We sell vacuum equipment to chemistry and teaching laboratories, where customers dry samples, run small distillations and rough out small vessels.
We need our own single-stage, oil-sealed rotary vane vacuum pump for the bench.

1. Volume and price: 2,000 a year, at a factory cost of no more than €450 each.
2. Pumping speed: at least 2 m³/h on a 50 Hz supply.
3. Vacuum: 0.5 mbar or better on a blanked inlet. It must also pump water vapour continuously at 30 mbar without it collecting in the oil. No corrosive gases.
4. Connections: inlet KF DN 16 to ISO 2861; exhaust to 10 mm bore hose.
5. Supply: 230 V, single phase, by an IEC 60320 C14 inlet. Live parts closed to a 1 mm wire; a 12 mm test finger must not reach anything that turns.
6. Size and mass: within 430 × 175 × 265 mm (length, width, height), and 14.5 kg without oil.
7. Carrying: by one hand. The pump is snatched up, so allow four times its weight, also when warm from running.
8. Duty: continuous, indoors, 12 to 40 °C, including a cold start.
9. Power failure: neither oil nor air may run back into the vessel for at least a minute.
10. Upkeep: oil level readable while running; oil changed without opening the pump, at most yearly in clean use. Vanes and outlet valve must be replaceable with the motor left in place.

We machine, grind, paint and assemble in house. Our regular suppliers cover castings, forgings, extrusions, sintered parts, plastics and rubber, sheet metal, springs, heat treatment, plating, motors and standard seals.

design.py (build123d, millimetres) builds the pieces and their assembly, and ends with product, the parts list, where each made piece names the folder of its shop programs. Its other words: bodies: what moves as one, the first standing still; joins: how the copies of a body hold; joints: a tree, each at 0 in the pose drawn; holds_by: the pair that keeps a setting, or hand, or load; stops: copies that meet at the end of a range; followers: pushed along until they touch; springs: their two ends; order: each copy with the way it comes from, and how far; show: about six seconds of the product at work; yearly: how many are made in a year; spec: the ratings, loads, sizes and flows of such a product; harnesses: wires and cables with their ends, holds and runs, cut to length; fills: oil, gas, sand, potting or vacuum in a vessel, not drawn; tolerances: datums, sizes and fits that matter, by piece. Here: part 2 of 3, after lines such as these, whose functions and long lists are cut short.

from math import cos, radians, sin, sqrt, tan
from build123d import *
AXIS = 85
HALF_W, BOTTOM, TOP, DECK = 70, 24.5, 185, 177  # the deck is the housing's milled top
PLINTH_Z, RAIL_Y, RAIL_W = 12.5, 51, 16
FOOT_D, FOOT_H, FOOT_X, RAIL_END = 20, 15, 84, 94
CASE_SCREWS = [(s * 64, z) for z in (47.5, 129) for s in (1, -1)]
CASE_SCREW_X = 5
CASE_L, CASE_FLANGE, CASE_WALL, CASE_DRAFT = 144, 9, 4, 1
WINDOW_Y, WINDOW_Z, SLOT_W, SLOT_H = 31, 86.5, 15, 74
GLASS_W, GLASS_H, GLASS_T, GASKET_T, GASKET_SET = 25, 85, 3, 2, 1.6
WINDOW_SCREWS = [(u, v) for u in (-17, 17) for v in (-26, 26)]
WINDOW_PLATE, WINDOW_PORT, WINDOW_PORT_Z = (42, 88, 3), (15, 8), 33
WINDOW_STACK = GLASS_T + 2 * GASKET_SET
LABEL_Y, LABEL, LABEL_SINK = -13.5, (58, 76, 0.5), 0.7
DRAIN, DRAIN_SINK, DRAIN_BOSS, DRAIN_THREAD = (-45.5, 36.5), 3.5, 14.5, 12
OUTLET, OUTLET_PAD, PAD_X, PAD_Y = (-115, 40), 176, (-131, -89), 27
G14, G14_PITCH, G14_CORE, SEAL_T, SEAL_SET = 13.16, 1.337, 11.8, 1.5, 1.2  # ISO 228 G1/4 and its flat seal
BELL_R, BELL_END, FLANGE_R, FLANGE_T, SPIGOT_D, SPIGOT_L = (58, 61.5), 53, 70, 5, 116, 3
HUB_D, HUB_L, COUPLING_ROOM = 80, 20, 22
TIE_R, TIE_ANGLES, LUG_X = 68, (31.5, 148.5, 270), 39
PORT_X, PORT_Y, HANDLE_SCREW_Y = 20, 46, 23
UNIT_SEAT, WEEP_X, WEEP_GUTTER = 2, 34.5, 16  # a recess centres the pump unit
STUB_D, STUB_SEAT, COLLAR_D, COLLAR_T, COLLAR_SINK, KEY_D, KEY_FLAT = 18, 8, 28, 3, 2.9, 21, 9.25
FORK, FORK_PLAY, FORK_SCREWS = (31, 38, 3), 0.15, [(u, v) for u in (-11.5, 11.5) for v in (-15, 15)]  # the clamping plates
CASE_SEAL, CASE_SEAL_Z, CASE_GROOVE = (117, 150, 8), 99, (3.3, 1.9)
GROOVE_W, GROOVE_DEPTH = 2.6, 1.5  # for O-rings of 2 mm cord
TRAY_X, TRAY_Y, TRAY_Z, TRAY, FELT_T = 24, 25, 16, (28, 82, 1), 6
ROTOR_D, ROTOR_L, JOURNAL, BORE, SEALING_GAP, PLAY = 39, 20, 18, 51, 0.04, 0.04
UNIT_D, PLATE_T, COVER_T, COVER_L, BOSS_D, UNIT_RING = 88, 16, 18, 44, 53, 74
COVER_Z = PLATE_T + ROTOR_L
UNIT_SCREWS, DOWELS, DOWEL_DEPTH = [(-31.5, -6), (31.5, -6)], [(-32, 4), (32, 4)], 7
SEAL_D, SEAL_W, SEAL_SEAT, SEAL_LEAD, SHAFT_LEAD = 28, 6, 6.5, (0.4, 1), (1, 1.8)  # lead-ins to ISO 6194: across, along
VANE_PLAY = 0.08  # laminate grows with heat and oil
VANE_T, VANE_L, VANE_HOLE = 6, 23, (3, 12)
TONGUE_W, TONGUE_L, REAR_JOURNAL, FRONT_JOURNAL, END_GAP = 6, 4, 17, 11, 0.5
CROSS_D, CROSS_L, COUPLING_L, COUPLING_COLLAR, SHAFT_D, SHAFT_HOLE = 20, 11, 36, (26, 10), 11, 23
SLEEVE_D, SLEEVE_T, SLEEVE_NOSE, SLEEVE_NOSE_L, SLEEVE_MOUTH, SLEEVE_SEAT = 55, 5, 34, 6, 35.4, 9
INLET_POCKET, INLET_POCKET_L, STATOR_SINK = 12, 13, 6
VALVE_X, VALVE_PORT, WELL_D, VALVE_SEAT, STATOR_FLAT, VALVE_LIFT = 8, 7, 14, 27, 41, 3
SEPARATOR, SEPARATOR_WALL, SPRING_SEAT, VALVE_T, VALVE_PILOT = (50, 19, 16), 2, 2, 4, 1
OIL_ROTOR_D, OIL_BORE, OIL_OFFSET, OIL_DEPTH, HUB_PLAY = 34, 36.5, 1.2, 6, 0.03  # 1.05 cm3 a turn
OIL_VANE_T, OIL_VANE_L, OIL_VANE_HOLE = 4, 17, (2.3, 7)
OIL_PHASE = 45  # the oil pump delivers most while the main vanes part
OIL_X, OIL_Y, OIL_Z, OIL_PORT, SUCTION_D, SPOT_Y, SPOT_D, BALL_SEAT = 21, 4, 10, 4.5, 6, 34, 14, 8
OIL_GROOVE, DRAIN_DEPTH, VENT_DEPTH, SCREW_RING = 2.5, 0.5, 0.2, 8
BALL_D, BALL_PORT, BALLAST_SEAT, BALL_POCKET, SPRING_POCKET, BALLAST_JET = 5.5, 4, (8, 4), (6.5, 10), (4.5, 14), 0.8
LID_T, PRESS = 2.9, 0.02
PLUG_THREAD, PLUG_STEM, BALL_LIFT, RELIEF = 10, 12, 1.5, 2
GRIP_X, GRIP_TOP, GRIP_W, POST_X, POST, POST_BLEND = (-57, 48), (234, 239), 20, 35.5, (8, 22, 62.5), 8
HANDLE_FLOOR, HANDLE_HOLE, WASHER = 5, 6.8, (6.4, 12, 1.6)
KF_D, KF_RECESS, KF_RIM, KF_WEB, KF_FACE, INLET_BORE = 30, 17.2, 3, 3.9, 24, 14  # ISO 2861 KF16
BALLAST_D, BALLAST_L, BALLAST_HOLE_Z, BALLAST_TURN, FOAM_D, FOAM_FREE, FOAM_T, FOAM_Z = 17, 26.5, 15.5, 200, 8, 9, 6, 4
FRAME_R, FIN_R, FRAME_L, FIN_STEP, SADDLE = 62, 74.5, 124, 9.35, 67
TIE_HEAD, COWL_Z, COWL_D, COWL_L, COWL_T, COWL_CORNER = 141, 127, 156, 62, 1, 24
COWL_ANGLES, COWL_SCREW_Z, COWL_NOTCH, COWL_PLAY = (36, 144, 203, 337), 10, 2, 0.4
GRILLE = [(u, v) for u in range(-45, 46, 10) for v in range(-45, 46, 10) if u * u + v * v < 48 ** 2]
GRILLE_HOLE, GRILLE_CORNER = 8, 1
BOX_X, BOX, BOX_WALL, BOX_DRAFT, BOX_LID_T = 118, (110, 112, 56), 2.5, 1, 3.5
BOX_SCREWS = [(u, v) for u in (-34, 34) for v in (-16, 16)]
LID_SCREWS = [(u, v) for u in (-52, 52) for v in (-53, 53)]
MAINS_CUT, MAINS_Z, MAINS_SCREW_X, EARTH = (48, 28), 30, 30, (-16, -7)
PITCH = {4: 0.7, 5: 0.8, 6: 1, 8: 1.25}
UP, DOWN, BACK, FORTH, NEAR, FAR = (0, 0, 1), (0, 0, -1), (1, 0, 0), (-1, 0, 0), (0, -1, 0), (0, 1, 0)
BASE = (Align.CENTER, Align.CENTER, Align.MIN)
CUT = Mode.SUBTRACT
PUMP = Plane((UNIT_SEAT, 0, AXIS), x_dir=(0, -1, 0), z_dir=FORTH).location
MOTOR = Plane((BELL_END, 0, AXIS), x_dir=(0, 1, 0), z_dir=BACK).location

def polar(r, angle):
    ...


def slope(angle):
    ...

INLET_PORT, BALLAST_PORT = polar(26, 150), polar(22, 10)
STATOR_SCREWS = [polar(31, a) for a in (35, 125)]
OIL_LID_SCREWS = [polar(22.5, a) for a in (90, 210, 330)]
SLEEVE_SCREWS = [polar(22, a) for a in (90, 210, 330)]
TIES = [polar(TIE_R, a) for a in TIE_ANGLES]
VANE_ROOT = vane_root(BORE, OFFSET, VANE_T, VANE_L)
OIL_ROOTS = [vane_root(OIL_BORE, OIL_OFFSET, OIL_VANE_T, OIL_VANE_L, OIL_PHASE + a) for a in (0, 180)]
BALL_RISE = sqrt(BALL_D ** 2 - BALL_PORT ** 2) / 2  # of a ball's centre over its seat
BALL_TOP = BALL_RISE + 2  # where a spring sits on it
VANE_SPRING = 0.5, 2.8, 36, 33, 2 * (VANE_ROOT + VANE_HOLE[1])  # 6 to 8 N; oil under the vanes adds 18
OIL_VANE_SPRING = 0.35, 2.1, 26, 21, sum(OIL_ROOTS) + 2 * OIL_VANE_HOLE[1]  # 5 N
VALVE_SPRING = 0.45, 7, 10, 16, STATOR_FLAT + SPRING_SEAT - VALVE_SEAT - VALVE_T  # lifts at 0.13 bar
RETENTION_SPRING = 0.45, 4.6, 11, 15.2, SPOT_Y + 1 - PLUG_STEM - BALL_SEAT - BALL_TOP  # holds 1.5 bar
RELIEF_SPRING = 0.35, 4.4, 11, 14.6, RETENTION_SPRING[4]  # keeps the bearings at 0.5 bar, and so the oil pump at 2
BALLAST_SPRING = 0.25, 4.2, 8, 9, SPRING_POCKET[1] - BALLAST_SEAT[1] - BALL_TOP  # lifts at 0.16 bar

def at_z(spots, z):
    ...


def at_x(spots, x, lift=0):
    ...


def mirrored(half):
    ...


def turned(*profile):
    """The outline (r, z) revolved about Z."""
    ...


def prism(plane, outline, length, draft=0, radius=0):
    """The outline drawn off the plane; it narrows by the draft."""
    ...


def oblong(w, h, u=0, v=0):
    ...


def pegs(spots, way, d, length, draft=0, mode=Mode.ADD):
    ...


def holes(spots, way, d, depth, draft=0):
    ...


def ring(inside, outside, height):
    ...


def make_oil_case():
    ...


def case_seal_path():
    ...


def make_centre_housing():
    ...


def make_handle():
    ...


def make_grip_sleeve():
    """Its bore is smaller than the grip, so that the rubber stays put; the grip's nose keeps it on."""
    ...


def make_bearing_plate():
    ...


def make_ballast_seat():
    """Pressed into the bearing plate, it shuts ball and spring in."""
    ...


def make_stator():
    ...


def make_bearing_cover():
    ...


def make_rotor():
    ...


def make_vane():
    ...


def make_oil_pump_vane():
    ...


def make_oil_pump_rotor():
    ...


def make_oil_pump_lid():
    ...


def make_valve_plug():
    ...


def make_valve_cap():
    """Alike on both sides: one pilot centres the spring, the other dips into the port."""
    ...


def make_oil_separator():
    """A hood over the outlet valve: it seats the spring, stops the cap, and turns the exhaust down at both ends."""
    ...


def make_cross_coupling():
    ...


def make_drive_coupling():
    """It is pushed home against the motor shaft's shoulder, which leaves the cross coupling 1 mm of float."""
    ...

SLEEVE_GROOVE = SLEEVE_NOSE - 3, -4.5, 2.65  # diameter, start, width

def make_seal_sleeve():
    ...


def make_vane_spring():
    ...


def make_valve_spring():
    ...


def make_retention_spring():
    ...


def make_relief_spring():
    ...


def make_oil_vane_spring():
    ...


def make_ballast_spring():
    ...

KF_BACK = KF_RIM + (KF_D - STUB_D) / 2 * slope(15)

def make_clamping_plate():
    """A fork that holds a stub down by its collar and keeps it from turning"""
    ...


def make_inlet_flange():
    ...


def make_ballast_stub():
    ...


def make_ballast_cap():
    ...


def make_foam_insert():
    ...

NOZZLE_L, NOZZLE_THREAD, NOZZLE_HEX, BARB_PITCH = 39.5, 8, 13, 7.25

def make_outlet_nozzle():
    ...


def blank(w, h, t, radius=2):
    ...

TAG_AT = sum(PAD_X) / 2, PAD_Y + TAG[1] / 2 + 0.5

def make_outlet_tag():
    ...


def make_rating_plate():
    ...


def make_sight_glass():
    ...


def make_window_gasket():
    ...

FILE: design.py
def make_window_plate():
    """It clamps the glass, and is the light ground on which the level is read."""
    with BuildPart() as plate:
        with BuildSketch():
            RectangleRounded(*WINDOW_PLATE[:2], 4)
            with Locations((0, WINDOW_PORT_Z), (0, -WINDOW_PORT_Z)):
                RectangleRounded(*WINDOW_PORT, 1, mode=CUT)
            with Locations(*WINDOW_SCREWS):
                Circle(1.7, mode=CUT)
        extrude(amount=WINDOW_PLATE[2])
    return plate.part


def make_felt_tray():
    with BuildPart() as tray:
        add(blank(*TRAY))
        holes([(0, s * TRAY_Y, 0) for s in (1, -1)], UP, 4.5, TRAY[2])
    return tray.part


def make_felt_pad():
    with BuildPart() as felt:
        add(blank(*TRAY[:2], FELT_T))
        holes([(0, s * TRAY_Y, 0) for s in (1, -1)], UP, 10, FELT_T)
    return felt.part


# ---- Fan cowl and terminal box

def cowl_form(inset=0, start=0):
    with BuildPart() as form:
        pegs([(0, 0, start)], UP, COWL_D - 2 * inset, COWL_L - inset - start)
        fillet(form.edges().group_by(Axis.Z)[-1], COWL_CORNER - inset)
    return form.part


def make_fan_cowl():
    with BuildPart() as cowl:
        add(cowl_form())
        add(cowl_form(COWL_T), mode=CUT)
        with BuildSketch(Plane.XY.offset(COWL_L)), Locations(*GRILLE):
            RectangleRounded(GRILLE_HOLE, GRILLE_HOLE, GRILLE_CORNER)
        extrude(amount=-COWL_T, mode=CUT)
        for a in COWL_ANGLES:
            holes([(0, 0, COWL_SCREW_Z)], (*polar(1, a), 0), 4.5, COWL_D)
        with Locations((0, -41, 0)):  # the rim is notched low on both sides
            Box(COWL_D, 48, 2 * COWL_NOTCH, mode=CUT)
    return cowl.part


BOX_FLARE = BOX[2] * slope(BOX_DRAFT)


def box_outside():
    with BuildPart() as box:
        add(prism(Plane.XY, oblong(*BOX[:2]), BOX[2], -BOX_DRAFT, 4))
        holes(at_z([(u * 0.97, v * 0.97) for u, v in LID_SCREWS], 0), UP, 4.6, BOX[2] - 11, 0.6)  # cored posts
    return box.part


def box_room():
    length, width, height = BOX
    with BuildPart() as room:
        add(prism(Plane.XY.offset(BOX_WALL), oblong(length - 2 * BOX_WALL, width - 2 * BOX_WALL), height - BOX_WALL, -BOX_DRAFT, 1.5))
        holes(at_z([(u * 0.98, v * 0.98) for u, v in LID_SCREWS], height), DOWN, 9, height, -0.6)
        pegs(at_z(LID_SCREWS, height), DOWN, 2.3, 9)
        pegs(at_z(BOX_SCREWS, 0), UP, 4.5, BOX_WALL)
        add(blank(48, 26, BOX_WALL, 5))  # the motor's leads and earth screw
    return room.part


def box_mains_holes():
    """The inlet's cut-out in the far wall"""
    with BuildPart() as cut:
        with BuildSketch(Plane.XZ.offset(5 - BOX[1] / 2)), Locations((0, MAINS_Z)):
            RectangleRounded(*MAINS_CUT, 1)
            with Locations((MAINS_SCREW_X, 0), (-MAINS_SCREW_X, 0)):
                Circle(2.25)
        extrude(amount=-40)
    return cut.part


def make_terminal_box():
    with BuildPart() as box:
        add(box_outside())
        add([box_room(), box_mains_holes()], mode=CUT)
    return box.part


LID_SINK = 1.7


def make_terminal_lid():
    length, width = BOX[0] + 2 * BOX_FLARE, BOX[1] + 2 * BOX_FLARE
    with BuildPart() as lid:
        add(prism(Plane.XY, oblong(length, width), BOX_LID_T, 2, 4 + BOX_FLARE))
        fillet(lid.edges().group_by(Axis.Z)[-1], 1)
        top = Plane.XY.offset(BOX_LID_T)
        add([prism(top, oblong(14, 14, u * 1.06, v * 1.06), -LID_SINK, 3, 3) for u, v in LID_SCREWS], mode=CUT)
        add(prism(top, oblong(34, 66, -14), -0.3, 10, 1), mode=CUT)  # field for the motor's label
        holes(at_z(LID_SCREWS, 0), UP, 3.2, BOX_LID_T)
        for s in (1, -1):  # lips that locate it
            add(prism(Plane.XY, oblong(length - 24, 1.6, 0, s * (width / 2 - BOX_WALL - 1.1)), -2, 2))
            add(prism(Plane.XY, oblong(1.6, width - 24, s * (length / 2 - BOX_WALL - 1.1)), -2, 2))
    return lid.part


# ---- Bought parts

SADDLE_HOLES = [(v, SADDLE, BOX_X - BELL_END + u) for u, v in [*BOX_SCREWS, EARTH]]
SHAFT_L, SHAFT_SHOULDER, SHAFT_FLAT = 28, 6, 4.5  # shaft end, spigot and saddle are ordered so, and are not IEC sizes


def make_motor():
    with BuildPart() as motor:
        with BuildSketch():
            Circle(FRAME_R)
            with Locations(*[Rot(0, 0, s * FIN_STEP * (k + 0.5) - 90) * Pos(FIN_R - 8, 0) for s in (1, -1) for k in range(14)]):
                SlotOverall(16, 2.2)
        extrude(amount=FRAME_L)
        add(prism(Plane.XY.offset(2), mirrored([(38, 45), (38, SADDLE - 8), (42, SADDLE - 8), (42, SADDLE)]), FRAME_L - 2))
        pegs([(0, 0, 0)], DOWN, SPIGOT_D - PLAY, SPIGOT_L)
        pegs([(0, 0, FRAME_L)], UP, 2 * FRAME_R, 24, 8)  # rear end shield
        for angles, reach in ((TIE_ANGLES, TIE_R + 6), (COWL_ANGLES, COWL_D / 2)):
            with Locations(*[Rot(0, 0, a) * Pos(reach - 11, 0, TIE_HEAD - 5) for a in angles]):
                Box(22, 11, 10)
        with Locations((0, 0, FRAME_L + 19)), PolarLocations(COWL_D / 2 - 12, 11, 45, 99):
            Box(20, 2.2, 10)  # where the frame has no fins, ribs keep a finger from the fan
        with Locations((0, 0, COWL_Z)):
            add(ring(COWL_D - 2 * COWL_T - COWL_PLAY, COWL_D + 4, COWL_L), mode=CUT)
        holes(at_z(TIES, TIE_HEAD), DOWN, 5.5, 10)
        holes([(0, 0, -SPIGOT_L)], UP, 15, 160)
        holes(SADDLE_HOLES, (0, -1, 0), 4, 12)
        for a in COWL_ANGLES:
            holes([(*polar(COWL_D / 2, a), COWL_Z + COWL_SCREW_Z)], (*polar(-1, a), 0), 4, 7.5)
    return motor.part


def make_motor_shaft():
    with BuildPart() as shaft:
        pegs([(0, 0, -SHAFT_SHOULDER)], UP, 15 - PLAY, 176)
        pegs([(0, 0, 0)], DOWN, SHAFT_D - 0.02, SHAFT_L)
        with Locations((0, SHAFT_FLAT + 1, -SHAFT_L)):
            Box(SHAFT_D, 2, 20, align=BASE, mode=CUT)
        add(turned((0, 149), (13, 149), (13, 151), (56, 151), (56, 153), (13, 153), (13, 172), (0, 172)))  # fan
        with Locations((0, 0, 162)), PolarLocations(38, 9):
            Box(52, 2, 20)
    return shaft.part


def make_capacitor():
    with BuildPart() as capacitor:
        add(blank(10, 16, 2))
        with Locations((-14, -20, 0)):
            add(blank(48, 26, 36))
        holes([(0, 0, 0)], UP, 4.5, 2)
    return capacitor.part


ROCKER, ROCKER_AT, ROCKER_TILT = (12, 20, 4), (11, 0, 2.5), 10


def make_mains_rocker():
    with BuildPart() as rocker:
        Box(*ROCKER)
    return rocker.part


def make_mains_inlet():
    with BuildPart() as inlet:
        add(blank(2 * MAINS_SCREW_X + 10, MAINS_CUT[1] + 4, 2.5, 5))
        add(blank(MAINS_CUT[0] - 0.6, MAINS_CUT[1] - 0.6, -20))
        add(prism(Plane.XY.offset(2.5), [(-20, -12), (-8, -12), (-4, -8), (-4, 8), (-8, 12), (-20, 12)], -17), mode=CUT)
        with Locations((-14, -7, -14.5), (-14, 7, -14.5), (-10, 0, -14.5)):  # IEC 60320 C14
            Box(4, 2, 13, align=BASE)
        with Locations(ROCKER_AT):
            Box(ROCKER[0] + 0.1, ROCKER[1] + 1, 2 * ROCKER[2], mode=CUT)
        holes([(s * MAINS_SCREW_X, 0, 0) for s in (1, -1)], UP, 4.5, 2.5)
    return inlet.part


CLAMP_H, CLAMP_LUG, CLAMP_BOLT_X = 16, 11, -26


def make_clamp_jaw():
    flank = [(r, KF_WEB / 2 + KF_RIM + (KF_D / 2 - r) * slope(15)) for r in (10, 17.2)]
    with BuildPart() as jaw:
        Cylinder(21, CLAMP_H)
        fillet(jaw.edges().filter_by(GeomType.CIRCLE), 1)
        with Locations((-24, 0, 0)):
            Box(16, 2 * CLAMP_LUG, CLAMP_H)
        split(bisect_by=Plane.XZ.offset(-1), keep=Keep.BOTTOM)
        add(prism(Plane.XY.offset(-7), oblong(15, 7, 25, 3.5), 14, radius=1.5))
        pegs([(27, 3.5, -7.5)], UP, 4, 15)  # hinge rivet
        add(turned(*flank, *[(r, -z) for r, z in reversed(flank)]), mode=CUT)
        Hole(11)
        with Locations((CLAMP_BOLT_X - 2.4, 0, 0)):
            Box(10, 30, 5.4, mode=CUT)
    return jaw.part


def make_clamp_bolt():
    with BuildPart() as bolt:
        pegs([(0, 0, 2.5)], DOWN, 5, 40)
        pegs([(0, -7, 2.5)], (0, 1, 0), 5, 14)
    return bolt.part


def make_clamp_nut():
    with BuildPart() as nut:
        add(turned((0, 0), (6, 0), (6, 1.2), (4, 1.2), (4, 6), (5, 7), (4, 13), (0, 13)))
        add(prism(Plane.XZ.offset(-1.2), mirrored([(4, 7), (12, 14), (12, 20), (8, 20), (3, 12)]), 2.4, radius=1))
        Hole(2.5)
    return nut.part


def make_centring_ring():
    web = KF_WEB / 2
    half = [(7.7, web + 2), (8.5, web + 2), (8.5, web), (9.9, web)]
    return turned(*half, (9, 0), *[(r, -z) for r, z in reversed(half)])


def make_inlet_cap():
    return turned((0, 2.5), (KF_RECESS / 2, 2.5), (KF_RECESS / 2, 0), (KF_D / 2, 0), (KF_D / 2, KF_RIM), (STUB_D / 2, KF_BACK),
                  (STUB_D / 2, 5.8), (7, 5.8), (7, 4.5), (0, 4.5))


def make_strainer():
    with BuildPart() as basket:
        add(turned((0, -16), (5, -16), (6.9, -2), (6.9, 0), (8.5, 0), (8.5, 0.5), (6.5, 0.5), (6.5, -2), (4.6, -15.6), (0, -15.6)))
        with Locations((0, 0, -9)), PolarLocations(6, 12):
            Box(4, 1.6, 12, mode=CUT)
    return basket.part


def make_foot():
    return turned((0, -FOOT_H), (FOOT_D / 2 - 0.5, -FOOT_H), (FOOT_D / 2, 0.5 - FOOT_H), (FOOT_D / 2, 0), (3, 0), (3, 6), (0, 6))


def socketed(body, z, across, depth):
    with BuildPart() as screw:
        add(body)
        with BuildSketch(Plane.XY.offset(z)):
            RegularPolygon(across / 2, 6, major_radius=False)
        extrude(amount=-depth, mode=CUT)
    return screw.part


def shank(d, length):
    return (0, -length), (d / 2 - 0.5, -length), (d / 2, 0.5 - length)


def make_drain_plug():
    return socketed(turned(*shank(G14, DRAIN_THREAD), (G14 / 2, 0), (9, 0), (9, 2.6), (8.6, 3), (0, 3)), 3, 6, 5)


def make_cap_screw(d, length):
    head, key = {4: (7, 3), 5: (8.5, 4), 6: (10, 5)}[d]
    return socketed(turned(*shank(d, length), (d / 2, 0), (head / 2, 0), (head / 2, 0.9 * d), (head / 2 - 0.1 * d, d), (0, d)), d, key, 0.55 * d)


def make_countersunk_screw():
    return socketed(turned(*shank(4, 25), (2, -2.48), (4.48, 0), (0, 0)), 0, 2.5, 1.8)


def make_button_screw():
    return socketed(turned(*shank(4, 10), (2, 0), (3.8, 0), (3.8, 0.4), (3, 1.5), (1.8, 2.2), (0, 2.2)), 2.2, 2.5, 1.3)


def make_silencer_nozzle():
    with BuildPart() as nozzle:
        add(turned(*shank(4, 6), (2, 0), (0, 0)))
        with BuildSketch():
            RegularPolygon(3, 6, major_radius=False)
        extrude(amount=7)
        holes([(0, 0, -6)], UP, 1.5, 12)
        Hole(0.1)
    return nozzle.part


def make_set_screw():
    return socketed(turned(*shank(5, 8), (2.5, 0), (0, 0)), 0, 2.5, 3)


def make_pan_screw(d, length):
    head, high, point = {2.9: (5.5, 2.4, 2.3), 3: (5.6, 2.4, 0), 4: (8, 3.1, 0)}[d]
    tip = [(0, -length), (0.1 * d, -length), (d / 2, point - length)] if point else shank(d, length)
    with BuildPart() as screw:
        add(turned(*tip, (d / 2, 0), (head / 2, 0), (head / 2, high / 2), (0.42 * head, 0.82 * high), (0.3 * head, high), (0, high)))
        with Locations((0, 0, high)), PolarLocations(0, 2, angular_range=180):
            Box(d, d / 5, high, mode=CUT)
    return screw.part


def make_nut():
    with BuildPart() as nut:
        with BuildSketch():
            RegularPolygon(3.5, 6, major_radius=False)
            Circle(2, mode=CUT)
        extrude(amount=3.2)
        add(turned((2, 3.2), (3.3, 3.2), (2.8, 5), (2, 5)))
    return nut.part


def make_lock_washer():
    with BuildPart() as washer:
        add(ring(4.3, 8, 0.5))
        with PolarLocations(4, 11):
            Box(2, 0.6, 1, mode=CUT)
    return washer.part


def make_dowel():
    return turned((0, 0), (1.6, 0), (2, 0.4), (2, 31.6), (1.6, 32), (0, 32))


def make_ball():
    with BuildPart() as ball:
        Sphere(BALL_D / 2)
    return ball.part


def make_o_ring(bore, cord=2):
    with BuildPart() as o_ring:
        Torus((bore + cord) / 2, cord / 2)
    return o_ring.part


def make_case_seal():
    path = case_seal_path().wire()
    with BuildPart() as seal:
        with BuildSketch(Plane(path @ 0, z_dir=path % 0)):
            Circle(1.25)
        sweep(path=path)
    return seal.part


def make_shaft_seal():
    lip = JOURNAL / 2 - 0.15
    return turned((SEAL_D / 2, 0), (SEAL_D / 2, SEAL_W), (9.5, SEAL_W), (lip, 2), (lip, 1.5), (10, 0.8), (11, 0.8), (11, 4.5), (12.5, 4.5), (12.5, 0))


# ---- Places

UPRIGHT, FLIP = Rot(-90, 0, 0), Rot(180, 0, 0)  # in the pump unit, a piece's Z along Y; a piece upside down
RING_SINK = GROOVE_DEPTH / 2
ROTOR = PUMP * Pos(0, 0, PLATE_T + ROTOR_L / 2)
COVER = PUMP * Pos(0, 0, COVER_Z)
OIL_PUMP = COVER * Pos(0, 0, COVER_L - OIL_DEPTH)
OIL_SLOT = OIL_PUMP * Pos(0, 0, OIL_DEPTH / 2) * Rot(0, 0, OIL_PHASE)
OIL_SPRING = OIL_SLOT * Pos(-OIL_ROOTS[1] - OIL_VANE_HOLE[1], 0) * Rot(0, 90, 0)
VALVE = ROTOR * Pos(VALVE_X, VALVE_SEAT) * UPRIGHT
RETENTION, RELIEF_VALVE = [COVER * Pos(OIL_X, s * BALL_SEAT, OIL_Z) * Rot(-90 * s, 0, 0) for s in (1, -1)]
BALLAST_VALVE = PUMP * Pos(*BALLAST_PORT, BALLAST_SEAT[1])
CROSS_X = UNIT_SEAT + REAR_JOURNAL - PLATE_T + END_GAP
COUPLING = MOTOR * Pos(0, 0, CROSS_X + CROSS_L - TONGUE_L + END_GAP - BELL_END)
SLEEVE = MOTOR * Pos(0, 0, HUB_L - BELL_END)
INLET, BALLAST = [Pos(PORT_X, y, DECK - COLLAR_SINK + COLLAR_T) * Rot(0, 0, a) for y, a in ((PORT_Y, 0), (-PORT_Y, BALLAST_TURN))]
CLAMP = INLET * Pos(0, 0, KF_FACE + KF_WEB / 2)
FRONT = PUMP * Pos(0, -AXIS, UNIT_SEAT + CASE_L)  # on the case's front: X is -y, Y is z
WINDOW = FRONT * Pos(-WINDOW_Y, WINDOW_Z, -CASE_WALL) * FLIP
PLUG = FRONT * Pos(-DRAIN[0], DRAIN[1], -DRAIN_SINK)
NOZZLE = Pos(*OUTLET, OUTLET_PAD)
COWL_SEATS = [MOTOR * Rot(0, 0, a) * Pos(COWL_D / 2, 0, COWL_Z + COWL_SCREW_Z) * Rot(0, 90, 0) for a in COWL_ANGLES]
TERMINALS = Pos(BOX_X, 0, AXIS + SADDLE)
MAINS = TERMINALS * Pos(0, BOX[1] / 2 + MAINS_Z * slope(BOX_DRAFT), MAINS_Z) * Rot(-90 - BOX_DRAFT, 0, 0)

if __name__ == "__main__":
    vane, jaw, ball, gasket = make_vane(), make_clamp_jaw(), make_ball(), make_window_gasket()
    shaft_seal, pan_screw = make_shaft_seal(), make_pan_screw(4, 10)
    squeeze = (GASKET_T - GASKET_SET) / 2
    assembly = Compound(children=[
        Location() * make_centre_housing(),  # Centre housing-1
        Location() * make_oil_case(),  # Oil case-1
        Location() * make_handle(),  # Handle-1
        Location() * make_grip_sleeve(),  # Grip sleeve-1
        PUMP * Pos(0, CASE_SEAL_Z - AXIS, UNIT_SEAT - CASE_GROOVE[1] / 2) * make_case_seal(),  # Case seal-1
        *[Pos(p) * Rot(0, 90, 0) * make_cap_screw(5, 16) for p in at_x(CASE_SCREWS, CASE_SCREW_X)],  # Case screw
        *[Pos(PORT_X, s * HANDLE_SCREW_Y, DECK + HANDLE_FLOOR) * ring(*WASHER) for s in (1, -1)],  # Handle washer
        *[Pos(PORT_X, s * HANDLE_SCREW_Y, DECK + HANDLE_FLOOR + WASHER[2]) * make_cap_screw(6, 16) for s in (1, -1)],  # Handle screw
        *[Pos(x, y, FOOT_H) * make_foot() for x in (-FOOT_X, FOOT_X) for y in (-RAIL_Y, RAIL_Y)],  # Foot
        Pos(TRAY_X, 0, TRAY_Z) * make_felt_pad(),  # Felt pad-1
        Pos(TRAY_X, 0, TRAY_Z - TRAY[2]) * make_felt_tray(),  # Felt tray-1
        *[Pos(TRAY_X, s * TRAY_Y, TRAY_Z - TRAY[2]) * FLIP * pan_screw for s in (1, -1)],  # Tray screw
        *[WINDOW * Pos(0, 0, z - squeeze) * gasket for z in (0, GASKET_SET + GLASS_T)],  # Window gasket
        WINDOW * Pos(0, 0, GASKET_SET) * make_sight_glass(),  # Sight glass-1
        WINDOW * Pos(0, 0, WINDOW_STACK) * make_window_plate(),  # Window plate-1
        *[WINDOW * Pos(p) * make_pan_screw(3, 10) for p in at_z(WINDOW_SCREWS, WINDOW_STACK + WINDOW_PLATE[2])],  # Window screw
        FRONT * Pos(-LABEL_Y, WINDOW_Z, -LABEL_SINK) * make_rating_plate(),  # Rating plate-1
        *[seat * Pos(0, 0, (SEAL_SET - SEAL_T) / 2) * ring(13.2, 18, SEAL_T) for seat in (PLUG, NOZZLE)],  # Flat seal
        PLUG * Pos(0, 0, SEAL_SET) * make_drain_plug(),  # Drain plug-1
        NOZZLE * Pos(0, 0, SEAL_SET) * make_outlet_nozzle(),  # Outlet nozzle-1
        Pos(*TAG_AT, OUTLET_PAD) * make_outlet_tag(),  # Outlet tag-1
        PUMP * make_bearing_plate(),  # Bearing plate-1
        PUMP * Pos(0, 0, PLATE_T) * make_stator(),  # Stator-1
        *[PUMP * Pos(p) * make_cap_screw(4, 20) for p in at_z(STATOR_SCREWS, COVER_Z - STATOR_SINK)],  # Stator screw
        COVER * make_bearing_cover(),  # Bearing cover-1
        *[PUMP * Pos(0, 0, z) * make_o_ring(UNIT_RING) for z in (PLATE_T - RING_SINK, COVER_Z + RING_SINK)],  # Unit O-ring
        *[PUMP * Pos(p) * make_o_ring(SCREW_RING) for p in at_z(UNIT_SCREWS, -RING_SINK)],  # Screw O-ring
        PUMP * Pos(*INLET_PORT, -RING_SINK) * make_o_ring(13),  # Inlet port O-ring-1
        PUMP * Pos(*BALLAST_PORT, -RING_SINK) * make_o_ring(9),  # Ballast port O-ring-1
        *[PUMP * Pos(p) * make_dowel() for p in at_z(DOWELS, PLATE_T - 6)],  # Dowel
        *[COVER * Pos(p) * ring(6.2, 10, 1) for p in at_z(UNIT_SCREWS, COVER_T)],  # Screw seal ring
        *[COVER * Pos(p) * make_cap_screw(6, 65) for p in at_z(UNIT_SCREWS, COVER_T + 1)],  # Unit screw
        SLEEVE * Pos(0, 0, SLEEVE_SEAT - SLEEVE_NOSE_L - SEAL_W) * shaft_seal,  # Shaft seal-1
        PUMP * Pos(0, 0, SEAL_SEAT - SEAL_W) * shaft_seal,  # Shaft seal-2
        OIL_PUMP * Pos(0, 0, SEAL_W - SEAL_SEAT) * FLIP * shaft_seal,  # Shaft seal-3
        ROTOR * make_rotor(),  # Rotor-1
        *[ROTOR * Rot(0, 0, a) * Pos(VANE_ROOT, 0) * vane for a in (0, 180)],  # Vane
        ROTOR * Rot(0, 90, 0) * Pos(0, 0, -VANE_SPRING[4] / 2) * make_vane_spring(),  # Vane spring-1
        VALVE * make_valve_cap(),  # Valve cap-1
        VALVE * Pos(0, 0, VALVE_T) * make_valve_spring(),  # Valve spring-1
        ROTOR * Pos(0, STATOR_FLAT) * UPRIGHT * make_oil_separator(),  # Oil separator-1
        ROTOR * Pos(-VALVE_X, STATOR_FLAT + SEPARATOR[2]) * UPRIGHT * make_countersunk_screw(),  # Separator screw-1
        OIL_PUMP * Pos(0, 0, VANE_PLAY / 2) * make_oil_pump_rotor(),  # Oil pump rotor-1
        *[OIL_SLOT * Rot(0, 0, a) * Pos(root, 0) * make_oil_pump_vane() for a, root in zip((0, 180), OIL_ROOTS)],  # Oil pump vane
        OIL_SPRING * make_oil_vane_spring(),  # Oil vane spring-1
        COVER * Pos(0, 0, COVER_L) * make_oil_pump_lid(),  # Oil pump lid-1
        *[COVER * Pos(p) * make_cap_screw(4, 10) for p in at_z(OIL_LID_SCREWS, COVER_L + LID_T)],  # Oil pump screw
        *[seat * Pos(0, 0, BALL_RISE) * ball for seat in (RETENTION, BALLAST_VALVE, RELIEF_VALVE)],  # Valve ball
        RELIEF_VALVE * Pos(0, 0, BALL_TOP) * make_relief_spring(),  # Relief spring-1
        RETENTION * Pos(0, 0, BALL_TOP) * make_retention_spring(),  # Retention spring-1
        BALLAST_VALVE * Pos(0, 0, BALL_TOP) * make_ballast_spring(),  # Ballast spring-1
        PUMP * Pos(*BALLAST_PORT) * make_ballast_seat(),  # Ballast seat-1
        *[seat * Pos(0, 0, SPOT_Y - BALL_SEAT) * ring(8.2, 11.5, 1) for seat in (RETENTION, RELIEF_VALVE)],  # Plug seal ring
        *[seat * Pos(0, 0, SPOT_Y - BALL_SEAT + 1) * make_valve_plug() for seat in (RETENTION, RELIEF_VALVE)],  # Valve plug
        COVER * Pos(-OIL_X, SPOT_Y, OIL_Z) * UPRIGHT * make_silencer_nozzle(),  # Silencer nozzle-1
        MOTOR * Pos(0, 0, CROSS_X - BELL_END) * make_cross_coupling(),  # Cross coupling-1
        COUPLING * Rot(0, 0, 90) * make_drive_coupling(),  # Drive coupling-1
        COUPLING * Pos(0, SHAFT_FLAT + 8, COUPLING_L - COUPLING_COLLAR[1] / 2) * UPRIGHT * make_set_screw(),  # Set screw-1
        SLEEVE * make_seal_sleeve(),  # Seal sleeve-1
        SLEEVE * Pos(0, 0, SLEEVE_GROOVE[1] + SLEEVE_GROOVE[2] / 2) * make_o_ring(30.5),  # Sleeve O-ring-1
        *[SLEEVE * Pos(p) * make_cap_screw(4, 12) for p in at_z(SLEEVE_SCREWS, SLEEVE_T)],  # Sleeve screw
        *[seat * Pos(0, 0, -COLLAR_T - RING_SINK) * make_o_ring(STUB_D) for seat in (INLET, BALLAST)],  # Stub O-ring
        *[seat * make_clamping_plate() for seat in (INLET, Pos(BALLAST.position) * Pos(0, 0, FORK[2]) * FLIP)],  # Clamping plate
        *[Pos(seat.position + p) * make_button_screw() for seat in (INLET, BALLAST) for p in at_z(FORK_SCREWS, FORK[2])],  # Plate screw
        INLET * make_inlet_flange(),  # Inlet flange-1
        INLET * Pos(0, 0, KF_FACE - 2.5) * make_strainer(),  # Strainer-1
        CLAMP * make_centring_ring(),  # Centring ring-1
        CLAMP * make_o_ring(18, 5),  # Flange O-ring-1
        CLAMP * Pos(0, 0, KF_WEB / 2) * make_inlet_cap(),  # Inlet cap-1
        *[CLAMP * Rot(a, 0, 0) * jaw for a in (0, 180)],  # Clamp jaw
        CLAMP * Pos(CLAMP_BOLT_X, CLAMP_LUG) * UPRIGHT * make_clamp_bolt(),  # Clamp bolt-1
        CLAMP * Pos(CLAMP_BOLT_X, -CLAMP_LUG) * Rot(90, 0, 0) * make_clamp_nut(),  # Clamp nut-1
        BALLAST * make_ballast_stub(),  # Ballast stub-1
        BALLAST * Pos(0, 0, FOAM_Z) * make_foam_insert(),  # Foam insert-1
        BALLAST * make_ballast_cap(),  # Ballast cap-1
        MOTOR * make_motor(),  # Motor-1
        MOTOR * make_motor_shaft(),  # Motor shaft-1
        *[MOTOR * Pos(p) * make_cap_screw(5, 150) for p in at_z(TIES, TIE_HEAD)],  # Tie screw
        MOTOR * Pos(0, 0, COWL_Z) * make_fan_cowl(),  # Fan cowl-1
        COWL_SEATS[0] * make_lock_washer(),  # Earth washer-2
        *[seat * Pos(0, 0, 0.5 * (k == 0)) * make_pan_screw(4, 6) for k, seat in enumerate(COWL_SEATS)],  # Cowl screw
        TERMINALS * make_terminal_box(),  # Terminal box-1
        TERMINALS * Pos(*BOX_SCREWS[2], BOX_WALL) * make_capacitor(),  # Capacitor-1
        *[TERMINALS * Pos(*p, BOX_WALL + 2 * (p == BOX_SCREWS[2])) * pan_screw for p in BOX_SCREWS],  # Box screw
        TERMINALS * Pos(*EARTH) * make_lock_washer(),  # Earth washer-1
        TERMINALS * Pos(*EARTH, 0.5) * pan_screw,  # Earth screw-1
        MAINS * make_mains_inlet(),  # Mains inlet-1
        MAINS * Pos(ROCKER_AT) * Rot(-ROCKER_TILT, 0, 0) * make_mains_rocker(),  # Mains rocker-1
        *[MAINS * Pos(s * MAINS_SCREW_X, 0, 2.5) * make_pan_screw(4, 12) for s in (1, -1)],  # Mains screw
        *[MAINS * Pos(s * MAINS_SCREW_X, 0, -BOX_WALL - 0.05) * FLIP * make_nut() for s in (1, -1)],  # Mains nut
        TERMINALS * Pos(0, 0, BOX[2]) * make_terminal_lid(),  # Terminal lid-1
        *[TERMINALS * Pos(p) * make_pan_screw(2.9, 9.5) for p in at_z(LID_SCREWS, BOX[2] + BOX_LID_T - LID_SINK)],  # Lid screw
    ])


def point(place, x=0, y=0, z=0):
    return list((place * Pos(x, y, z)).position)


def copies(name, count):
    return [f"{name}-{k + 1}" for k in range(count)]


def put(way, travel, *names):
    """One step for each name, or list of names."""
    return [{"put": n if isinstance(n, list) else [n], "from": way, "travel": travel} for n in names]


def thread(male, d, start, end):
    return {"male": male, "d": d, "pitch": PITCH.get(d, G14_PITCH), "from": start, "to": end}


def made(name, material, finish, **more):
    return {name: {"folder": name.lower().replace(" ", "_"), "material": material, "finish": finish, **more}}


def bought(name, what, material=None, finish=None, **more):
    return {name: {"bought": what, **({"material": material} if material else {}), **({"finish": finish} if finish else {}), **more}}


def limits(faces, rounds=(), **more):
    """Plane faces are (place, plus or minus), rounds (place, size, position)."""
    return {"general": "ISO 2768-mK", **more, "features": [
        *[{"at": at, "place": band} for at, band in faces], *[{"at": at, "size": size, "position": zone} for at, size, zone in rounds]]}


def vane_limits(slot, length, room):
    datums, faces = [[(length / 2, s * (slot - VANE_PLAY) / 2, 0), (length / 2, 0, s * (room - VANE_PLAY) / 2)] for s in (-1, 1)]
    return limits([(at, 0.02) for at in faces], datums=datums)


def rotor_limits(place, d, length, slot, band):
    rear, front = [point(place, 0, d / 3, s * length / 2) for s in (-1, 1)]
    flanks = [(point(place, d / 3, s * slot / 2), 0.01) for s in (1, -1)]
    return limits([(front, band), *flanks], [(point(place, 0, d / 2), "h6", 0.01)], datums=[rear, point(place, 0, JOURNAL / 2, -length)])


def terminal(on, by, at, out):
    return {"on": on, "by": by, "at": at, "out": out, "row": BACK, "pitch": 3 if by == "lead" else 8}


def harness(name, start, end, length, wires):
    return {"name": name, "after": "Mains nut-1", "ends": {"a": start, "b": end}, "runs": [["a", length, "b"]],
            "wires": [[net, f"a.{k}", f"b.{k}", f"0.75 mm2 {colour}", amps] for k, (net, colour, amps) in enumerate(wires, 1)]}


GREY, BLUE, FKM = "#a9bcc4", "#2f74c0 plastic", ("rubber FKM", "black rubber")
MOTOR_UNIT = "capacitor motor 230 V 180 W 1440 rpm, anticlockwise seen on the drive end, with fan and thermal cut-out"
MAINS_UNIT = "IEC 60320 C14 inlet with 2-pole rocker switch 250 V 6 A and fuse T 3.15 A"
CLAMP_UNIT = "KF16 hinged clamp with wing nut, ISO 2861"

product = {
    "name": "Single-stage rotary vane vacuum pump",
    "yearly": 2000,
    "pieces": {
        **made("Centre housing", "aluminium A356", f"{GREY} paint"),
        **made("Oil case", "aluminium A380", f"{GREY} paint", threads=[thread(False, G14, point(NOZZLE), point(NOZZLE, z=-6))]),
        **made("Handle", "aluminium A380", "#2f74c0 paint"),
        **made("Grip sleeve", "rubber NBR", "black rubber"),
        **made("Bearing plate", "cast iron", "cast iron"),
        **made("Stator", "cast iron", "cast iron"),
        **made("Bearing cover", "cast iron", "cast iron", threads=[
            *[thread(False, 8, [OIL_X, s * (SPOT_Y - RELIEF), OIL_Z], [OIL_X, s * (SPOT_Y - PLUG_THREAD - 1), OIL_Z]) for s in (1, -1)],
            thread(False, 4, [-OIL_X, SPOT_Y - RELIEF, OIL_Z], [-OIL_X, SPOT_Y - 8, OIL_Z])]),
        **made("Rotor", "nitriding steel 31CrMoV9", "steel"),
        **made("Vane", "phenolic laminate", "#7a4a26 plastic"),
        **made("Vane spring", "spring steel", "steel"),
        **made("Valve cap", *FKM),
        **made("Valve spring", "stainless steel 304", "stainless steel"),
        **made("Oil separator", "PA6-GF30", "black plastic"),
        **made("Oil pump rotor", "alloy steel 42CrMo4", "steel"),
        **made("Oil pump vane", "phenolic laminate", "#7a4a26 plastic"),
        **made("Oil vane spring", "spring steel", "steel"),
        **made("Oil pump lid", "stainless steel 304", "stainless steel"),
        **made("Retention spring", "stainless steel 304", "stainless steel"),
        **made("Relief spring", "stainless steel 304", "stainless steel"),
        **made("Ballast spring", "stainless steel 304", "stainless steel"),
        **made("Valve plug", "stainless steel 303", "stainless steel", threads=[thread(True, 8, [0, 0, -2], [0, 0, -PLUG_THREAD])]),
        **made("Ballast seat", "stainless steel 303", "stainless steel"),
        **made("Cross coupling", "alloy steel 42CrMo4", "steel"),
        **made("Drive coupling", "case-hardening steel 16MnCr5", "steel"),
        **made("Seal sleeve", "aluminium 6061-T6", "aluminium"),
        **made("Inlet flange", "stainless steel 304", "stainless steel"),
        **made("Clamping plate", "stainless steel 304", "stainless steel"),
        **made("Ballast stub", "aluminium 6061-T6", "aluminium"),
        **made("Ballast cap", "rubber NBR", "black rubber"),
        **made("Foam insert", "foam", "dark grey foam"),
        **made("Outlet nozzle", "PA6-GF30", "black plastic", threads=[thread(True, G14, [0, 0, 0], [0, 0, -NOZZLE_THREAD])]),
        **made("Outlet tag", "PET", BLUE),
        **made("Rating plate", "aluminium 5052-H32", "#e4e9f0 anodised aluminium"),
        **made("Sight glass", "borosilicate glass 3.3", "clear"),
        **made("Window gasket", "rubber FKM", "#b9b9ad rubber"),
        **made("Window plate", "stainless steel 304", "stainless steel"),
        **made("Felt pad", "felt", "light grey felt"),
        **made("Felt tray", "aluminium 5052-H32", "aluminium"),
        **made("Fan cowl", "steel DC01", f"{GREY} paint"),
        **made("Terminal box", "PC-ABS V0", f"{GREY} plastic"),
        **made("Terminal lid", "PC-ABS V0", f"{GREY} plastic"),
        **bought("Motor", MOTOR_UNIT, "aluminium", f"{GREY} paint", grams=5200, threads=[
            *[thread(False, 4, [x, y, z], [x, y - 12, z]) for x, y, z in SADDLE_HOLES],
            *[thread(False, 4, *at_z([polar(COWL_D / 2 - r, a) for r in (COWL_T + COWL_PLAY / 2, 7.5)], COWL_Z + COWL_SCREW_Z)) for a in COWL_ANGLES]]),
        **bought("Motor shaft", MOTOR_UNIT, "steel", "blackened steel", grams=500),
        **bought("Capacitor", "motor run capacitor 8 uF 450 V with mounting tab", "PP", "black plastic", grams=50),
        **bought("Mains inlet", MAINS_UNIT, "PA6", "black plastic", grams=35),
        **bought("Mains rocker", MAINS_UNIT, "PA6", "black plastic", grams=1),
        **bought("Clamp jaw", CLAMP_UNIT, "aluminium", "aluminium", grams=20),
        **bought("Clamp bolt", CLAMP_UNIT, "steel", "nickel", grams=7, threads=[thread(True, 5, [0, 0, -15], [0, 0, -37.5])]),
        **bought("Clamp nut", CLAMP_UNIT, "steel", "nickel", grams=7, threads=[thread(False, 5, [0, 0, 0], [0, 0, 13])]),
        **bought("Centring ring", "KF16 centring ring, ISO 2861", "stainless steel 304", "stainless steel", grams=4),
        **bought("Inlet cap", "KF16 blanking cap", "HDPE", "#b0304e plastic", grams=2),
        **bought("Strainer", "KF16 wire mesh strainer basket", "stainless steel 304", "stainless steel", grams=1),
        **bought("Foot", "rubber buffer 20 x 15 with M6 x 6 stud", "rubber NR", "black rubber", grams=12, threads=[thread(True, 6, [0, 0, 0], [0, 0, 6])]),
        **bought("Drain plug", "DIN 908 screw plug G1/4", "steel", "zinc steel", grams=15, threads=[thread(True, G14, [0, 0, 0], [0, 0, -DRAIN_THREAD])]),
        **bought("Flat seal", "flat seal G1/4, 13.2 x 18 x 1.5 FKM", *FKM, grams=0.3),
        **bought("Shaft seal", "radial shaft seal 18 x 28 x 6 FKM with garter spring, pressure type 5 bar", *FKM, grams=5),
        **bought("Silencer nozzle", "screw-in orifice M4, bore 0.2", "aluminium", "aluminium", grams=0.7, threads=[thread(True, 4, [0, 0, -1.2], [0, 0, -6])]),
        **bought("Handle washer", "ISO7089 M6"),
        **bought("Case seal", "O-ring 163 x 2.5 NBR", "rubber NBR", "black rubber", grams=5),
        **bought("Screw seal ring", "DIN 7603 sealing washer 6 x 10 x 1", "copper", "copper", grams=0.4),
        **bought("Plug seal ring", "DIN 7603 sealing washer 8 x 11.5 x 1", "copper", "copper", grams=0.5),
        **bought("Unit O-ring", f"ORING {UNIT_RING}x2", *FKM),
        **bought("Screw O-ring", f"ORING {SCREW_RING}x2", *FKM),
        **bought("Inlet port O-ring", "ORING 13x2", *FKM),
        **bought("Ballast port O-ring", "ORING 9x2", *FKM),
        **bought("Sleeve O-ring", "ORING 30.5x2", *FKM),
        **bought("Stub O-ring", f"ORING {STUB_D}x2", *FKM),
        **bought("Flange O-ring", "ORING 18x5", *FKM),

        **bought("Valve ball", f"ground FKM valve ball {BALL_D}, 80 Shore A", *FKM, grams=0.16),
        **bought("Dowel", "ISO2338 4x32"),
        **bought("Case screw", "ISO4762 M5x16"),
        **bought("Handle screw", "ISO4762 M6x16", finish="zinc steel"),
        **bought("Plate screw", "ISO7380 M4x10"),
        **bought("Stator screw", "ISO4762 M4x20"),
        **bought("Unit screw", "ISO4762 M6x65"),
        **bought("Oil pump screw", "ISO4762 M4x10"),
        **bought("Sleeve screw", "ISO4762 M4x12"),
        **bought("Tie screw", "motor tie bolt M5 x 150", "steel", f"{GREY} paint", grams=23, threads=[thread(True, 5, [0, 0, -128], [0, 0, -150])]),
        **bought("Separator screw", "ISO10642 M4x25"),
        **bought("Set screw", "ISO4026 M5x8"),
        **bought("Cowl screw", "ISO7045 M4x6", finish=f"{GREY} paint"),
        **{f"{use} screw": {"bought": "ISO7045 M4x10"} for use in ("Tray", "Box", "Earth")},
        **bought("Mains screw", "ISO7045 M4x12"),
        **bought("Earth washer", "DIN 6798 A serrated lock washer M4", "spring steel", "zinc steel", grams=0.12),
        **bought("Mains nut", "ISO10511 M4"),
        **bought("Window screw", "DIN 7500 C thread-rolling screw M3x10", "steel", "zinc steel", grams=0.8,
                 threads=[{"male": True, "d": 3, "pitch": -0.5, "from": [0, 0, 0], "to": [0, 0, -10]}]),
        **bought("Lid screw", "TAPPING 2.9x9.5"),
    },
    # These sizes set the running play of rotors and vanes, and keep both bearings in line
    "tolerances": {
        "Stator": limits([((0, -UNIT_RING / 2, ROTOR_L), 0.005)], datums=[(0, -UNIT_RING / 2, 0), *at_z(DOWELS, ROTOR_L / 2)]),
        "Rotor": rotor_limits(Location(), ROTOR_D, ROTOR_L - PLAY, VANE_T, 0.005),
        "Vane": vane_limits(VANE_T, VANE_L, ROTOR_L),
        "Oil pump rotor": rotor_limits(Pos(0, 0, (OIL_DEPTH - VANE_PLAY) / 2) * Rot(0, 0, OIL_PHASE), OIL_ROTOR_D, OIL_DEPTH - VANE_PLAY, OIL_VANE_T, 0.01),
        "Oil pump vane": vane_limits(OIL_VANE_T, OIL_VANE_L, OIL_DEPTH),
        "Bearing plate": limits([], [(at, "H7", 0.02) for at in at_z(DOWELS, PLATE_T - 4)]),
        "Bearing cover": limits([((0, -OIL_ROTOR_D / 2, COVER_L - OIL_DEPTH), 0.02), ((0, 2 - BOSS_D / 2, COVER_L), 0.02)],
                                [((0, -OIL_OFFSET - OIL_BORE / 2, COVER_L - 4), "H7", 0.03), *[(at, "H7", 0.02) for at in at_z(DOWELS, 4)]]),
    },
    "bodies": {
        "frame": ["Centre housing-1"],
        "rotor": ["Rotor-1", "Cross coupling-1", "Drive coupling-1", "Set screw-1", "Motor shaft-1", "Oil pump rotor-1"],
        "first vane": ["Vane-1"], "second vane": ["Vane-2"], "oil vane": ["Oil pump vane-1"], "second oil vane": ["Oil pump vane-2"],
        "valve cap": ["Valve cap-1"], "retention ball": ["Valve ball-1"], "ballast ball": ["Valve ball-2"], "ballast cap": ["Ballast cap-1"],
        "relief ball": ["Valve ball-3"], "rocker": ["Mains rocker-1"],
    },
    "joins": [
        # The shaft seals' rubber jackets are 0.2 over their seats, and are drawn at the nominal size
        ["Shaft seal-1", "Seal sleeve-1", "press"], ["Shaft seal-2", "Bearing plate-1", "press"], ["Shaft seal-3", "Bearing cover-1", "press"],
        ["Ballast seat-1", "Bearing plate-1", "press"], ["Foam insert-1", "Ballast stub-1", "press"], ["Strainer-1", "Inlet flange-1", "rests"],
        ["Grip sleeve-1", "Handle-1", "press"], ["Rating plate-1", "Oil case-1", "glue"], ["Outlet tag-1", "Oil case-1", "glue"],
        # thread-locking adhesive
        ["Silencer nozzle-1", "Bearing cover-1", "glue"], ["Set screw-1", "Drive coupling-1", "glue"], ["Separator screw-1", "Stator-1", "glue"],
        *[[screw, "Centre housing-1", "glue"] for screw in copies("Handle screw", 2)],
        *[[jaw, "Inlet flange-1", "clamp"] for jaw in copies("Clamp jaw", 2)],
    ],
    "joints": [
        {"name": "rotor", "type": "hinge", "on": "frame", "moves": "rotor", "at": point(ROTOR), "axis": FORTH},
        {"name": "first vane", "type": "slide", "on": "rotor", "moves": "first vane", "at": point(ROTOR, 12), "axis": NEAR, "range": [-5.3, 6.9]},
        {"name": "second vane", "type": "slide", "on": "rotor", "moves": "second vane", "at": point(ROTOR, -12), "axis": FAR, "range": [-5.3, 6.9]},
        *[{"name": name, "type": "slide", "on": "rotor", "moves": name, "at": point(OIL_SLOT, s * 9), "axis": list(OIL_SLOT.x_axis.direction * s), "range": stroke}
          for name, s, stroke in (("oil vane", 1, [-0.4, 2.2]), ("second oil vane", -1, [-2.1, 0.5]))],
        {"name": "outlet valve", "type": "slide", "on": "frame", "moves": "valve cap", "at": point(VALVE), "axis": UP, "range": [0, VALVE_LIFT], "holds_by": "load"},
        {"name": "retention valve", "type": "slide", "on": "frame", "moves": "retention ball", "at": point(RETENTION), "axis": UP, "range": [0, BALL_LIFT], "holds_by": "load"},
        {"name": "relief valve", "type": "slide", "on": "frame", "moves": "relief ball", "at": point(RELIEF_VALVE), "axis": DOWN, "range": [0, BALL_LIFT], "holds_by": "load"},
        # No stop ends this lift: the spring balances the metered air well within it
        {"name": "ballast valve", "type": "slide", "on": "frame", "moves": "ballast ball", "at": point(BALLAST_VALVE), "axis": FORTH, "range": [0, BALL_LIFT], "holds_by": "load"},
        {"name": "ballast", "type": "hinge", "on": "frame", "moves": "ballast cap", "at": point(BALLAST, z=BALLAST_HOLE_Z), "axis": UP,
         "holds_by": ["Ballast cap-1", "Ballast stub-1"]},
        {"name": "switch", "type": "hinge", "on": "frame", "moves": "rocker", "at": point(MAINS, *ROCKER_AT), "axis": BACK,
         "range": [0, 2 * ROCKER_TILT], "holds_by": ["Mains rocker-1", "Mains inlet-1"]},
    ],
    "stops": [
        {"joint": "outlet valve", "at": 0, "between": ["Valve cap-1", "Stator-1"]},
        {"joint": "outlet valve", "at": VALVE_LIFT, "between": ["Valve cap-1", "Oil separator-1"]},
        {"joint": "retention valve", "at": 0, "between": ["Valve ball-1", "Bearing cover-1"]},
        {"joint": "retention valve", "at": BALL_LIFT, "between": ["Valve ball-1", "Valve plug-1"]},
        {"joint": "relief valve", "at": 0, "between": ["Valve ball-3", "Bearing cover-1"]},
        {"joint": "relief valve", "at": BALL_LIFT, "between": ["Valve ball-3", "Valve plug-2"]},
        {"joint": "ballast valve", "at": 0, "between": ["Valve ball-2", "Ballast seat-1"]},
    ],
    "followers": [
        {"joint": "first vane", "between": ["Vane-1", "Stator-1"], "toward": 1},
        {"joint": "second vane", "between": ["Vane-2", "Stator-1"], "toward": 1},
        {"joint": "oil vane", "between": ["Oil pump vane-1", "Bearing cover-1"], "toward": 1},
        {"joint": "second oil vane", "between": ["Oil pump vane-2", "Bearing cover-1"], "toward": 1},
    ],
    "springs": [
        {"copy": "Vane spring-1", "from": ["second vane", point(ROTOR, -VANE_SPRING[4] / 2)], "to": ["first vane", point(ROTOR, VANE_SPRING[4] / 2)]},
        {"copy": "Valve spring-1", "from": ["valve cap", point(VALVE, z=VALVE_T)], "to": ["frame", point(VALVE, z=VALVE_T + VALVE_SPRING[4])]},
        {"copy": "Retention spring-1", "from": ["retention ball", point(RETENTION, z=BALL_TOP)],
         "to": ["frame", point(RETENTION, z=BALL_TOP + RETENTION_SPRING[4])]},
        {"copy": "Relief spring-1", "from": ["relief ball", point(RELIEF_VALVE, z=BALL_TOP)],
         "to": ["frame", point(RELIEF_VALVE, z=BALL_TOP + RELIEF_SPRING[4])]},
        {"copy": "Oil vane spring-1", "from": ["second oil vane", point(OIL_SPRING)], "to": ["oil vane", point(OIL_SPRING, z=OIL_VANE_SPRING[4])]},
        {"copy": "Ballast spring-1", "from": ["ballast ball", point(BALLAST_VALVE, z=BALL_TOP)],
         "to": ["frame", point(BALLAST_VALVE, z=BALL_TOP + BALLAST_SPRING[4])]},
    ],
    "order": [
        {"put": ["Centre housing-1"]},
        {"group": "sleeve", "steps": [{"put": ["Seal sleeve-1"]}, *put(FORTH, 20, "Shaft seal-1", "Sleeve O-ring-1")]},
        *put(BACK, 100, "@sleeve", copies("Sleeve screw", 3)),
        {"group": "motor", "steps": [{"put": ["Motor-1", "Motor shaft-1"]}, *put(FORTH, 40, "Drive coupling-1"), *put(UP, 80, "Set screw-1")]},
        *put(BACK, 200, "@motor", copies("Tie screw", 3), "Fan cowl-1"), *put([0, *polar(1, COWL_ANGLES[0])], 20, "Earth washer-2"),
        *[{"put": [screw], "from": [0, *polar(1, a)], "travel": 20} for screw, a in zip(copies("Cowl screw", 4), COWL_ANGLES)],
        # The pump now stands on its cowl, and the coupling room is half filled with oil.
        *put(FORTH, 30, "Cross coupling-1", [*copies("Screw O-ring", 2), "Inlet port O-ring-1", "Ballast port O-ring-1"]),
        {"group": "plate", "steps": [
            {"put": ["Bearing plate-1"]}, *put(BACK, 20, "Shaft seal-2", "Ballast spring-1", "Valve ball-2", "Ballast seat-1"),
            *put(FORTH, 40, copies("Dowel", 2), "Unit O-ring-1")]},
        {"group": "oil pump", "steps": [
            {"put": ["Oil pump rotor-1"]}, *put(list(OIL_SLOT.x_axis.direction), 50, "Oil pump vane-2", "Oil vane spring-1", "Oil pump vane-1")]},
        {"group": "vanes", "steps": [{"put": ["Rotor-1"]}, *put(NEAR, 40, "Vane-1"), *put(FAR, 50, "Vane spring-1", "Vane-2")]},
        {"group": "cover", "steps": [
            {"put": ["Bearing cover-1"]}, *put(FORTH, 20, "Shaft seal-3"), *put(BACK, 20, "Unit O-ring-2"),
            *put(UP, 60, "Valve ball-1", "Retention spring-1", "Plug seal ring-1", "Valve plug-1", "Silencer nozzle-1"),
            *put(DOWN, 60, "Valve ball-3", "Relief spring-1", "Plug seal ring-2", "Valve plug-2")]},
        *put(FORTH, 100, "@plate", "@vanes", "Stator-1", copies("Stator screw", 2), "@cover", copies("Screw seal ring", 2), copies("Unit screw", 2),
             "@oil pump", "Oil pump lid-1", copies("Oil pump screw", 3)),
        *put(UP, 80, "Valve cap-1", "Valve spring-1", "Oil separator-1", "Separator screw-1"),
        {"group": "case", "steps": [
            {"put": ["Oil case-1"]}, *put(BACK, 160, "Window gasket-1", "Sight glass-1", "Window gasket-2", "Window plate-1", copies("Window screw", 4)),
            *put(FORTH, 30, "Flat seal-1", "Drain plug-1", "Rating plate-1"), *put(UP, 30, "Outlet tag-1", "Flat seal-2", "Outlet nozzle-1")]},
        *put(FORTH, 100, "Case seal-1", "@case"),
        *[{"put": [screw], "path": [[22, 0, 0], [0, y, 0]]} for screw, (y, _) in zip(copies("Case screw", 4), CASE_SCREWS)],
        *put(DOWN, 30, "Felt pad-1", "Felt tray-1", copies("Tray screw", 2), copies("Foot", 4)),
        *put(UP, 80, copies("Stub O-ring", 2), ["Inlet flange-1", "Ballast stub-1"]), *put(BACK, 40, copies("Clamping plate", 2)),
        # The sleeve is stretched over the grip's nose and drawn on along the grip
        {"group": "handle", "steps": [
            {"put": ["Handle-1"]},
            *put(list(Vector(GRIP_X[0] - GRIP_X[1], 0, GRIP_TOP[0] - GRIP_TOP[1]).normalized()), 90, "Grip sleeve-1")]},
        *put(UP, 80, copies("Plate screw", 8), "@handle", copies("Handle washer", 2), copies("Handle screw", 2),
             "Foam insert-1", "Ballast cap-1", "Strainer-1", "Centring ring-1", "Flange O-ring-1", "Inlet cap-1"),
        # The clamp is one hinged unit that is swung shut
        *put(FAR, 30, "Clamp jaw-1"), *put(NEAR, 15, "Clamp jaw-2"), *put(FORTH, 20, "Clamp bolt-1"), *put(NEAR, 20, "Clamp nut-1"),
        *put(UP, 80, "Terminal box-1", "Capacitor-1", copies("Box screw", 4), "Earth washer-1", "Earth screw-1"),
        *put(FAR, 40, ["Mains inlet-1", "Mains rocker-1"], copies("Mains screw", 2)), *put(NEAR, 10, copies("Mains nut", 2)),
        *put(UP, 40, "Terminal lid-1", copies("Lid screw", 4)),
    ],
    # Live runs from the inlet through its fuse and switch to the cut-out and main winding; the capacitor feeds the auxiliary winding.
    "harnesses": [
        harness("Mains", terminal("Mains inlet-1", "spade 4.8", point(MAINS, 6, 0, -20), NEAR), terminal("Motor-1", "lead", point(TERMINALS, 0, 2), UP),
                50, [("L", "brown", 1.3), ("N", "blue", 1.3)]),
        harness("Earth", terminal("Mains inlet-1", "spade 4.8", point(MAINS, EARTH[0], 0, -20), NEAR),
                {**terminal("Earth screw-1", "ring M4", point(TERMINALS, *EARTH), FAR), "row": UP}, 50, [("PE", "green-yellow", 0)]),
        harness("Capacitor", terminal("Capacitor-1", "spade 4.8", point(TERMINALS, 18, -23, 33), FAR), terminal("Motor-1", "lead", point(TERMINALS, 16, 8), UP),
                50, [("Z1", "red", 0.7), ("Z2", "black", 0.7)]),
    ],
